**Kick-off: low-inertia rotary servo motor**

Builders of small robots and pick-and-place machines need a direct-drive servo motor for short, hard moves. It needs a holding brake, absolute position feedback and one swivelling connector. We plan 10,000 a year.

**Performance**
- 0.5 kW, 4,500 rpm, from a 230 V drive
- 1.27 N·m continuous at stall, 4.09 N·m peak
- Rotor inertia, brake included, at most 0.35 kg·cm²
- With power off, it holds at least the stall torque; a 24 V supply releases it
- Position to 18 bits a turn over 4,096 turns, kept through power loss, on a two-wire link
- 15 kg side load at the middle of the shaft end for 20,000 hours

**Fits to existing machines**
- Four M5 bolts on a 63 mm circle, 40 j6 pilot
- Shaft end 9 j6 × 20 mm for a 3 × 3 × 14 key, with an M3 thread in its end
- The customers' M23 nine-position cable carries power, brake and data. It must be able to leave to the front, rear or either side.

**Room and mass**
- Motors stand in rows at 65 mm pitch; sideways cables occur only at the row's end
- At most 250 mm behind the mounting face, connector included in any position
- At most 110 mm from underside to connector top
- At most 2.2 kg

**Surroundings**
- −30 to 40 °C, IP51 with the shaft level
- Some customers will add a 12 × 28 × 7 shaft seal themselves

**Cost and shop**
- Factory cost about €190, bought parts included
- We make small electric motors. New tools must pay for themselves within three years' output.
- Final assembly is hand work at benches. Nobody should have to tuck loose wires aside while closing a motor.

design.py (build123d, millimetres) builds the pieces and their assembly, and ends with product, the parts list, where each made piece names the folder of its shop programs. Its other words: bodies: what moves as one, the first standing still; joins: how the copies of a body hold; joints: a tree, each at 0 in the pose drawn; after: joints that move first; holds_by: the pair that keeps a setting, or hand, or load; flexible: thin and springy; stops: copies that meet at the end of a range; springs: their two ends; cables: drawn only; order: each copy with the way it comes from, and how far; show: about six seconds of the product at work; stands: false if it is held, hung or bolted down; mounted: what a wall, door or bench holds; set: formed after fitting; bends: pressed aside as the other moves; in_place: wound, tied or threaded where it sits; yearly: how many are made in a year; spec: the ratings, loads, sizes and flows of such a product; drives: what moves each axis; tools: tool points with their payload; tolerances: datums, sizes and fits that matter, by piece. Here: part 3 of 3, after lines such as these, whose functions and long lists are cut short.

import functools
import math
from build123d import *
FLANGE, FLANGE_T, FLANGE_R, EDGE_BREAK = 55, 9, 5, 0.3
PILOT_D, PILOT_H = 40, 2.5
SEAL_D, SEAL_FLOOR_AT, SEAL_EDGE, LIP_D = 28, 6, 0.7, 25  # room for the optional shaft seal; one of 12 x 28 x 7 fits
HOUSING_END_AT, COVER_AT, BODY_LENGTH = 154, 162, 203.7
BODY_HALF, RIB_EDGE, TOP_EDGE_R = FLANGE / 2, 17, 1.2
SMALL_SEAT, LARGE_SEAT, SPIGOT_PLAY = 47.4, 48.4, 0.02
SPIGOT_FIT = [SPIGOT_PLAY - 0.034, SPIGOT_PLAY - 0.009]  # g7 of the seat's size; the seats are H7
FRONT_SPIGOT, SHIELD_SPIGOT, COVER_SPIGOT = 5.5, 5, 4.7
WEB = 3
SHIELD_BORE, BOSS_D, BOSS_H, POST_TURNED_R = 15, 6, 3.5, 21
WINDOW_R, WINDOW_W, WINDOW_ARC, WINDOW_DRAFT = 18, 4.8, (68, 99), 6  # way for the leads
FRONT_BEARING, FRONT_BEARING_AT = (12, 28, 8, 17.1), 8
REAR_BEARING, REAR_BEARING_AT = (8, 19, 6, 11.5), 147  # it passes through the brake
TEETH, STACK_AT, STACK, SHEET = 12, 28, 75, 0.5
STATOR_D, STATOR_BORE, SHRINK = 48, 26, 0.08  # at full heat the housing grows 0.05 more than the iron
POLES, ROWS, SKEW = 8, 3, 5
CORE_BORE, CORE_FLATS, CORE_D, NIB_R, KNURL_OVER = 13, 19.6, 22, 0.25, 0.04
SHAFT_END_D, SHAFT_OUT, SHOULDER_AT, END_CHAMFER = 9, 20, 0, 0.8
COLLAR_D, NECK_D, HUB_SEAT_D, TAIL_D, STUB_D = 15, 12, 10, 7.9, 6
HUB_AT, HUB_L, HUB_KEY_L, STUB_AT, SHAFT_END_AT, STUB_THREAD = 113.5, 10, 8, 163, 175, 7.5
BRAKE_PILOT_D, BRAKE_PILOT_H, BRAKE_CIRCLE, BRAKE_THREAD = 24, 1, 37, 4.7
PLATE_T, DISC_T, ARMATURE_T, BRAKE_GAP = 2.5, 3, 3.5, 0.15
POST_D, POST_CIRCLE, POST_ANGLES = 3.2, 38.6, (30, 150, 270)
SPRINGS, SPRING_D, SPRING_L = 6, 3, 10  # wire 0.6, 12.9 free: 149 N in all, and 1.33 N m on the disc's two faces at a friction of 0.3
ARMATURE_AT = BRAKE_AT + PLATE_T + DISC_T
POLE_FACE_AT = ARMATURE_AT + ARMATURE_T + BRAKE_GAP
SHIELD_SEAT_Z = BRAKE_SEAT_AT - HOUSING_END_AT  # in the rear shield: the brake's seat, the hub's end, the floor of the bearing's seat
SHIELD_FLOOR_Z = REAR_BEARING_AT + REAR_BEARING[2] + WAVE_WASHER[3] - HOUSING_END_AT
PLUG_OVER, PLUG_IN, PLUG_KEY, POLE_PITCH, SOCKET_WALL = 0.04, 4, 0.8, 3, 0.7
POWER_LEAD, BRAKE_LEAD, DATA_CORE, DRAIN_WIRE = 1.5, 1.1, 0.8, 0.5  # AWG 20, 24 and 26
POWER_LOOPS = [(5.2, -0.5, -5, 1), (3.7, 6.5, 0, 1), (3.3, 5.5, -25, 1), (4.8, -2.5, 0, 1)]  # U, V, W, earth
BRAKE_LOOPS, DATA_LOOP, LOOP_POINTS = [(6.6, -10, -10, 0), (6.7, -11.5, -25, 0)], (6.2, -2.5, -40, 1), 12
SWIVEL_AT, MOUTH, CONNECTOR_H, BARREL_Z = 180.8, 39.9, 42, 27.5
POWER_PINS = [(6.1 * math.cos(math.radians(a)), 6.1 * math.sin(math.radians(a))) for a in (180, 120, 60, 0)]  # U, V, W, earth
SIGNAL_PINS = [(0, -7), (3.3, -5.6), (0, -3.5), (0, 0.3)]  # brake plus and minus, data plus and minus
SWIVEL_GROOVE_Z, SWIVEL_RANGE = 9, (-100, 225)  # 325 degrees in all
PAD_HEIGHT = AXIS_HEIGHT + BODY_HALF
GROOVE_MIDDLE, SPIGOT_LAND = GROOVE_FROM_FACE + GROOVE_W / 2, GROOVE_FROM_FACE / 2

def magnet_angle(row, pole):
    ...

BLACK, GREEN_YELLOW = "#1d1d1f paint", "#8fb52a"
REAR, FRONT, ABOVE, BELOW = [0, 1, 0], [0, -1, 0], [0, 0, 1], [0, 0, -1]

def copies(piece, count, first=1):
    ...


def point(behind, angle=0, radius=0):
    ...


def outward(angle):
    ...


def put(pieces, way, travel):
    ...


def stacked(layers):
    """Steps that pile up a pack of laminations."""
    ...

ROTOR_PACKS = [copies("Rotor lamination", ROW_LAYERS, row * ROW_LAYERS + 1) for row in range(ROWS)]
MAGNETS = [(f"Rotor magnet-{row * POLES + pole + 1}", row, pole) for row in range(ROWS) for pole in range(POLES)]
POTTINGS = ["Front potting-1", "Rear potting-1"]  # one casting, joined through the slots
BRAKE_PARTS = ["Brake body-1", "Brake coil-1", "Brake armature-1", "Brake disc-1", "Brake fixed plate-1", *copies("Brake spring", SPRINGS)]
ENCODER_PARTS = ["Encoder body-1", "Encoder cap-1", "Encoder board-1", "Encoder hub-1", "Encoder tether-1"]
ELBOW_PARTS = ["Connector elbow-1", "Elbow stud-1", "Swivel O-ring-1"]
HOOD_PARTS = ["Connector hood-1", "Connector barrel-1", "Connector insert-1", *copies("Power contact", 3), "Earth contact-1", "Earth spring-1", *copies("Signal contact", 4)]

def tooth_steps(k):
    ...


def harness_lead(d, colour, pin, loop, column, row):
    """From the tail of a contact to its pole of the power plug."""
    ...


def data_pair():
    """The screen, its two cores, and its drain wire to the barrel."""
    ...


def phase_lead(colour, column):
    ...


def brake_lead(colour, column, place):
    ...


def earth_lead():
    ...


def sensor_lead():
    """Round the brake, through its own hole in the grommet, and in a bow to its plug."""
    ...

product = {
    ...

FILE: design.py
    "joints": [
        {"name": "brake", "type": "slide", "on": "frame", "moves": "armature", "at": point(ARMATURE_AT), "axis": REAR, "range": [0, BRAKE_GAP]},
        {"name": "shaft", "type": "hinge", "on": "frame", "moves": "rotor", "at": point(FRONT_BEARING_AT), "axis": FRONT, "after": {"brake": BRAKE_GAP}},
        {"name": "swivel", "type": "hinge", "on": "frame", "moves": "elbow", "at": [0, SWIVEL_AT, PAD_HEIGHT], "axis": ABOVE, "range": list(SWIVEL_RANGE),
         "holds_by": ["Swivel sleeve-1", "Connector elbow-1"]},
    ],
    "stops": [{"joint": "brake", "at": 0, "between": ["Brake armature-1", "Brake disc-1"]}, {"joint": "brake", "at": BRAKE_GAP, "between": ["Brake armature-1", "Brake body-1"]},
              *[{"joint": "swivel", "at": end, "between": ["Connector elbow-1", "Connector base-1"]} for end in SWIVEL_RANGE]],
    "bends": [["Swivel sleeve-1", "Connector elbow-1"]],
    "springs": [{"copy": f"Brake spring-{k + 1}", "from": ["armature", point(POLE_FACE_AT - BRAKE_GAP, k * 360 / SPRINGS, POST_CIRCLE / 2)],
                 "to": ["frame", point(POLE_FACE_AT - BRAKE_GAP + SPRING_L, k * 360 / SPRINGS, POST_CIRCLE / 2)]} for k in range(SPRINGS)],
    # 12 teeth, 8 poles, 180 turns a phase in star. Hot: 0.56 N m per ampere, 154 V between lines at 4,500 rpm. Cold: 167 V, 2.8 ohms and 6.4 mH a phase.
    "drives": [{"joint": "shaft", "by": ["Stator coil-1", "Rotor magnet-1"], "rated": 1.27, "peak": 4.09, "speed": 4500 * 6, "brake": True}],
    "tools": [{"on": "Shaft-1", "at": point(-SHAFT_OUT / 2), "payload_kg": 15}],
    # All supplies come from the drive in its cabinet, through the one connector; the stop circuit and the brake's varistor are there too.
    # The connector's harness ends in two keyed plugs, which go in through the cover's pad; its service loop lets the connector be held 25 clear of the pad for that, and takes up the swivel.
    # Phases, pins A B C: 230 V inverter, 2.3 A at stall and 8 A at peak; three leads of 0.5 mm2 by the power plug to the wiring board, which joins the coils in star.
    # Earth: a green and yellow lead of 0.5 mm2 by the power plug to its own screw in the rear shield; the bare faces of the joints carry it to housing, shields, cover
    # and connector base, and a spring on the earth contact to barrel, hood and elbow.
    # Brake, pins F G: 24 V 0.35 A from the drive's brake output; two leads of 0.2 mm2 by the power plug to the brake's coil.
    # Encoder, pins E H: 12 V 0.15 A and the data on one screened twisted pair, to the plug on top of the encoder; the screen is joined to the barrel and to the plug's third pole.
    # Thermistor: a sheathed pair to its plug on the encoder, which sends the winding's temperature with its data.
    "cables": [
        harness_lead(POWER_LEAD, "brown", POWER_PINS[0], POWER_LOOPS[0], -1, 1), phase_lead("brown", -1),
        harness_lead(POWER_LEAD, "black", POWER_PINS[1], POWER_LOOPS[1], 0, 1), phase_lead("black", 0),
        harness_lead(POWER_LEAD, "blue", POWER_PINS[2], POWER_LOOPS[2], 1, 1), phase_lead("blue", 1),
        harness_lead(POWER_LEAD, GREEN_YELLOW, POWER_PINS[3], POWER_LOOPS[3], 1, -1), earth_lead(),
        harness_lead(BRAKE_LEAD, "red", SIGNAL_PINS[0], BRAKE_LOOPS[0], -1, -1), brake_lead("red", -1, -1),
        harness_lead(BRAKE_LEAD, "white", SIGNAL_PINS[1], BRAKE_LOOPS[1], 0, -1), brake_lead("white", 0, 1),
        *data_pair(), sensor_lead(),
    ],
    "order": [
        *[{"group": f"tooth {k + 1}", "steps": tooth_steps(k)} for k in range(TEETH)],
        {"group": "stator", "steps": [
            {"put": ["@tooth 1"]}, *[put([f"@tooth {k + 1}"], REAR, 95) for k in range(1, TEETH)],
            put(["Retaining ring-1"], FRONT, 15), put(["Retaining ring-2"], REAR, 15), put(["Thermistor-1"], REAR, 10), put(["Wiring board-1"], REAR, 10)]},
        *[{"group": f"core pack {row + 1}", "steps": stacked(pack)} for row, pack in enumerate(ROTOR_PACKS)],
        {"group": "rotor", "steps": [
            {"put": ["Shaft-1"]}, put(["Balance ring-1"], REAR, 155), *[put([f"@core pack {row + 1}"], REAR, 155) for row in range(ROWS)], put(["Balance ring-2"], REAR, 80),
            *[put([name], outward(magnet_angle(row, pole)), 10) for name, row, pole in MAGNETS], {"put": ["Rotor band-1"], "in_place": "wound"},
            put(["Hub key-1"], BELOW, 12), put(["Brake hub-1"], REAR, 65), put(["Hub circlip-1"], REAR, 55),
            put(["Rear bearing inner ring-1", "Rear bearing outer ring-1"], REAR, 35)]},
        {"group": "front end", "steps": [
            {"put": ["Front shield-1"]}, put(["Front bearing inner ring-1", "Front bearing outer ring-1"], REAR, 20), put(["Bearing circlip-1"], REAR, 10),
            put(["Spigot O-ring-1"], REAR, 15), put(["@rotor"], REAR, 45)]},
        {"group": "rear end", "steps": [  # grease keeps the wave washer in its seat
            {"put": ["Rear shield-1"]}, put(["Rear shield O-ring-1"], FRONT, 15), put(["Wave washer-1"], FRONT, 15), put(BRAKE_PARTS, FRONT, 15), put(copies("Brake screw", 3), REAR, 25),
            put(["Socket bracket-1"], REAR, 15), put(copies("Bracket screw", 2), REAR, 25)]},
        {"group": "cover", "steps": [{"put": ["Encoder cover-1"]}, put(["Spigot O-ring-2"], FRONT, 10)]},
        {"put": ["Stator housing-1"]}, put(["@stator"], REAR, 140), {"put": POTTINGS, "in_place": "poured"},  # the housing is at 170 C when the stator drops in
        put(["@front end"], FRONT, 180), put(copies("Front screw", 4), FRONT, 20),
        put(["@rear end"], REAR, 65), put(copies("Shield screw", 4), REAR, 20),  # draw wires pull the leads through the open window, and the shaft is turned until the hub finds the disc
        put(["Lead grommet-1"], REAR, 30), put(["Earth terminal-1"], REAR, 20), put(["Earth lock washer-1"], REAR, 20), put(["Earth screw-1"], REAR, 20), put(["Power socket-1"], REAR, 15),
        put(ENCODER_PARTS, REAR, 30), put(["Encoder screw-1"], REAR, 30), put(copies("Tether screw", 2), REAR, 45),  # the central screw clamps the encoder's hub alone, at 0.5 N m
        {"put": ["Thermistor plug-1"], "path": [[0, -PLUG_IN - 1, 0], [0, 0, 15]]},
        put(["@cover"], REAR, 40), put(copies("Cover screw", 4), REAR, 60), put(["Encoder plug-1"], ABOVE, 20), put(["Power plug-1"], ABOVE, 20),
        put(["Connector O-ring-1"], ABOVE, 10), put(["Connector base-1", "Swivel sleeve-1", *ELBOW_PARTS], ABOVE, 15), put(copies("Connector screw", 4), ABOVE, 25),
        put(HOOD_PARTS, ABOVE, 15),  # the connector goes on whole, with a turn that coils its harness, and is swivelled aside to reach each screw
        put(["Warning label-1"], ABOVE, 10),
    ],
    "show": [{"move": {"swivel": 90}, "seconds": 1}, {"move": {"swivel": -80}, "seconds": 1.2}, {"move": {"swivel": 0, "brake": BRAKE_GAP}, "seconds": 0.6},
             {"move": {"shaft": 900}, "seconds": 1.8}, {"move": {"shaft": 360}, "seconds": 1.2}, {"move": {"brake": 0}, "seconds": 0.3}],
    # The places along the shaft keep the encoder within 0.3 of its drawn place; heat and end play add 0.2, and its tether takes up both.
    "tolerances": {
        "Front shield": {"general": "ISO 2768-mK", "datums": [[0, PILOT_D / 2 + 3, 0], [0, PILOT_D / 2, -1]], "features": [
            {"at": [0, PILOT_D / 2, -1], "size": [-0.005, 0.011], "ra": 1.6}, {"at": [0, FRONT_BEARING[1] / 2, FRONT_BEARING_AT + 4], "size": "JS6", "position": 0.03, "ra": 0.8},
            {"at": [0, SMALL_SEAT / 2, FLANGE_T + SPIGOT_LAND], "size": SPIGOT_FIT, "position": 0.03, "ra": 1.6},
            {"at": [0, BODY_HALF - 1, FLANGE_T], "place": 0.05}, {"at": [0, LIP_D / 2 + 0.7, FRONT_BEARING_AT], "place": 0.05},
            {"at": [0, SEAL_D / 2, SEAL_FLOOR_AT / 2], "size": "H8", "ra": 1.6}]},
        "Rear shield": {"general": "ISO 2768-mK", "datums": [[0, BODY_HALF - 1, 0], [0, LARGE_SEAT / 2, -SPIGOT_LAND]], "features": [
            {"at": [0, LARGE_SEAT / 2, -SPIGOT_LAND], "size": SPIGOT_FIT, "ra": 1.6}, {"at": [0, REAR_BEARING[1] / 2, SHIELD_SEAT_Z + 4], "size": "JS6", "position": 0.03, "ra": 0.8},
            {"at": [0, BRAKE_PILOT_D / 2, SHIELD_SEAT_Z - 0.3], "size": "js7", "position": 0.05}, {"at": [0, SMALL_SEAT / 2, WEB + 2], "size": "H7", "position": 0.05, "ra": 1.6},
            {"at": [0, -WINDOW_R / 1.5, WEB], "place": 0.05}, {"at": [0, SHIELD_BORE / 2 + 1, SHIELD_FLOOR_Z], "place": 0.05}]},
        "Encoder cover": {"general": "ISO 2768-mK", "datums": [[0, BODY_HALF - 1, 0], [0, SMALL_SEAT / 2, -SPIGOT_LAND]], "features": [
            {"at": [0, SMALL_SEAT / 2, -SPIGOT_LAND], "size": SPIGOT_FIT, "ra": 1.6}]},
        "Shaft": {"general": "ISO 2768-mK", "datums": [[0, COLLAR_D / 2 - 1, FRONT_BEARING_AT + FRONT_BEARING[2]], [0, FRONT_BEARING[0] / 2, FRONT_BEARING_AT + 4]], "features": [
            {"at": [0, FRONT_BEARING[0] / 2, FRONT_BEARING_AT + 4], "size": [-0.003, 0.005], "ra": 0.4},
            *[{"at": [0, d / 2, z], "size": size, "position": 0.02, "ra": 0.4} for d, z, size in (
                (SHAFT_END_D, -SHAFT_OUT / 2, [-0.002, 0.007]), (HUB_SEAT_D, HUB_AT + HUB_L / 2, "js6"), (REAR_BEARING[0], REAR_BEARING_AT + 3, "js5"), (STUB_D, STUB_AT + 5, "js6"))],
            {"at": [0, CORE_BORE / 2, STACK_AT + STACK / 2], "size": "js8", "position": 0.05},
            {"at": [0, HUB_SEAT_D / 2 - 0.6, REAR_BEARING_AT], "place": 0.05}, {"at": [0, STUB_D / 2 + 0.3, STUB_AT], "place": 0.05}]},
        "Stator housing": {"general": "ISO 2768-mK", "datums": [[0, BODY_HALF - 1, 0], [0, SMALL_SEAT / 2, FRONT_SPIGOT]], "features": [
            {"at": [0, SMALL_SEAT / 2, FRONT_SPIGOT], "size": "H7", "ra": 1.6}, {"at": [0, STATOR_D / 2, STACK], "size": "H7", "position": 0.04, "ra": 1.6},
            {"at": [0, LARGE_SEAT / 2, HOUSING_END_AT - FLANGE_T - SHIELD_SPIGOT], "size": "H7", "position": 0.04, "ra": 1.6}, {"at": [0, BODY_HALF - 1, HOUSING_END_AT - FLANGE_T], "place": 0.05}]},
    },
    "stands": False,
    "mounted": ["Front shield-1"],
    "spec": {"size": [FLANGE, BODY_LENGTH + SHAFT_OUT, 97], "grams": 1900,
             "volts": 230, "watts": 500, "ip": 51, "rpm": 4500, "ambient": 40, "celsius": [-30, 40], "mates": [["Front shield-1", "PCD 63"]],
             "loads": [{"joint": "shaft", "newton_metres": 4.09}]},
}
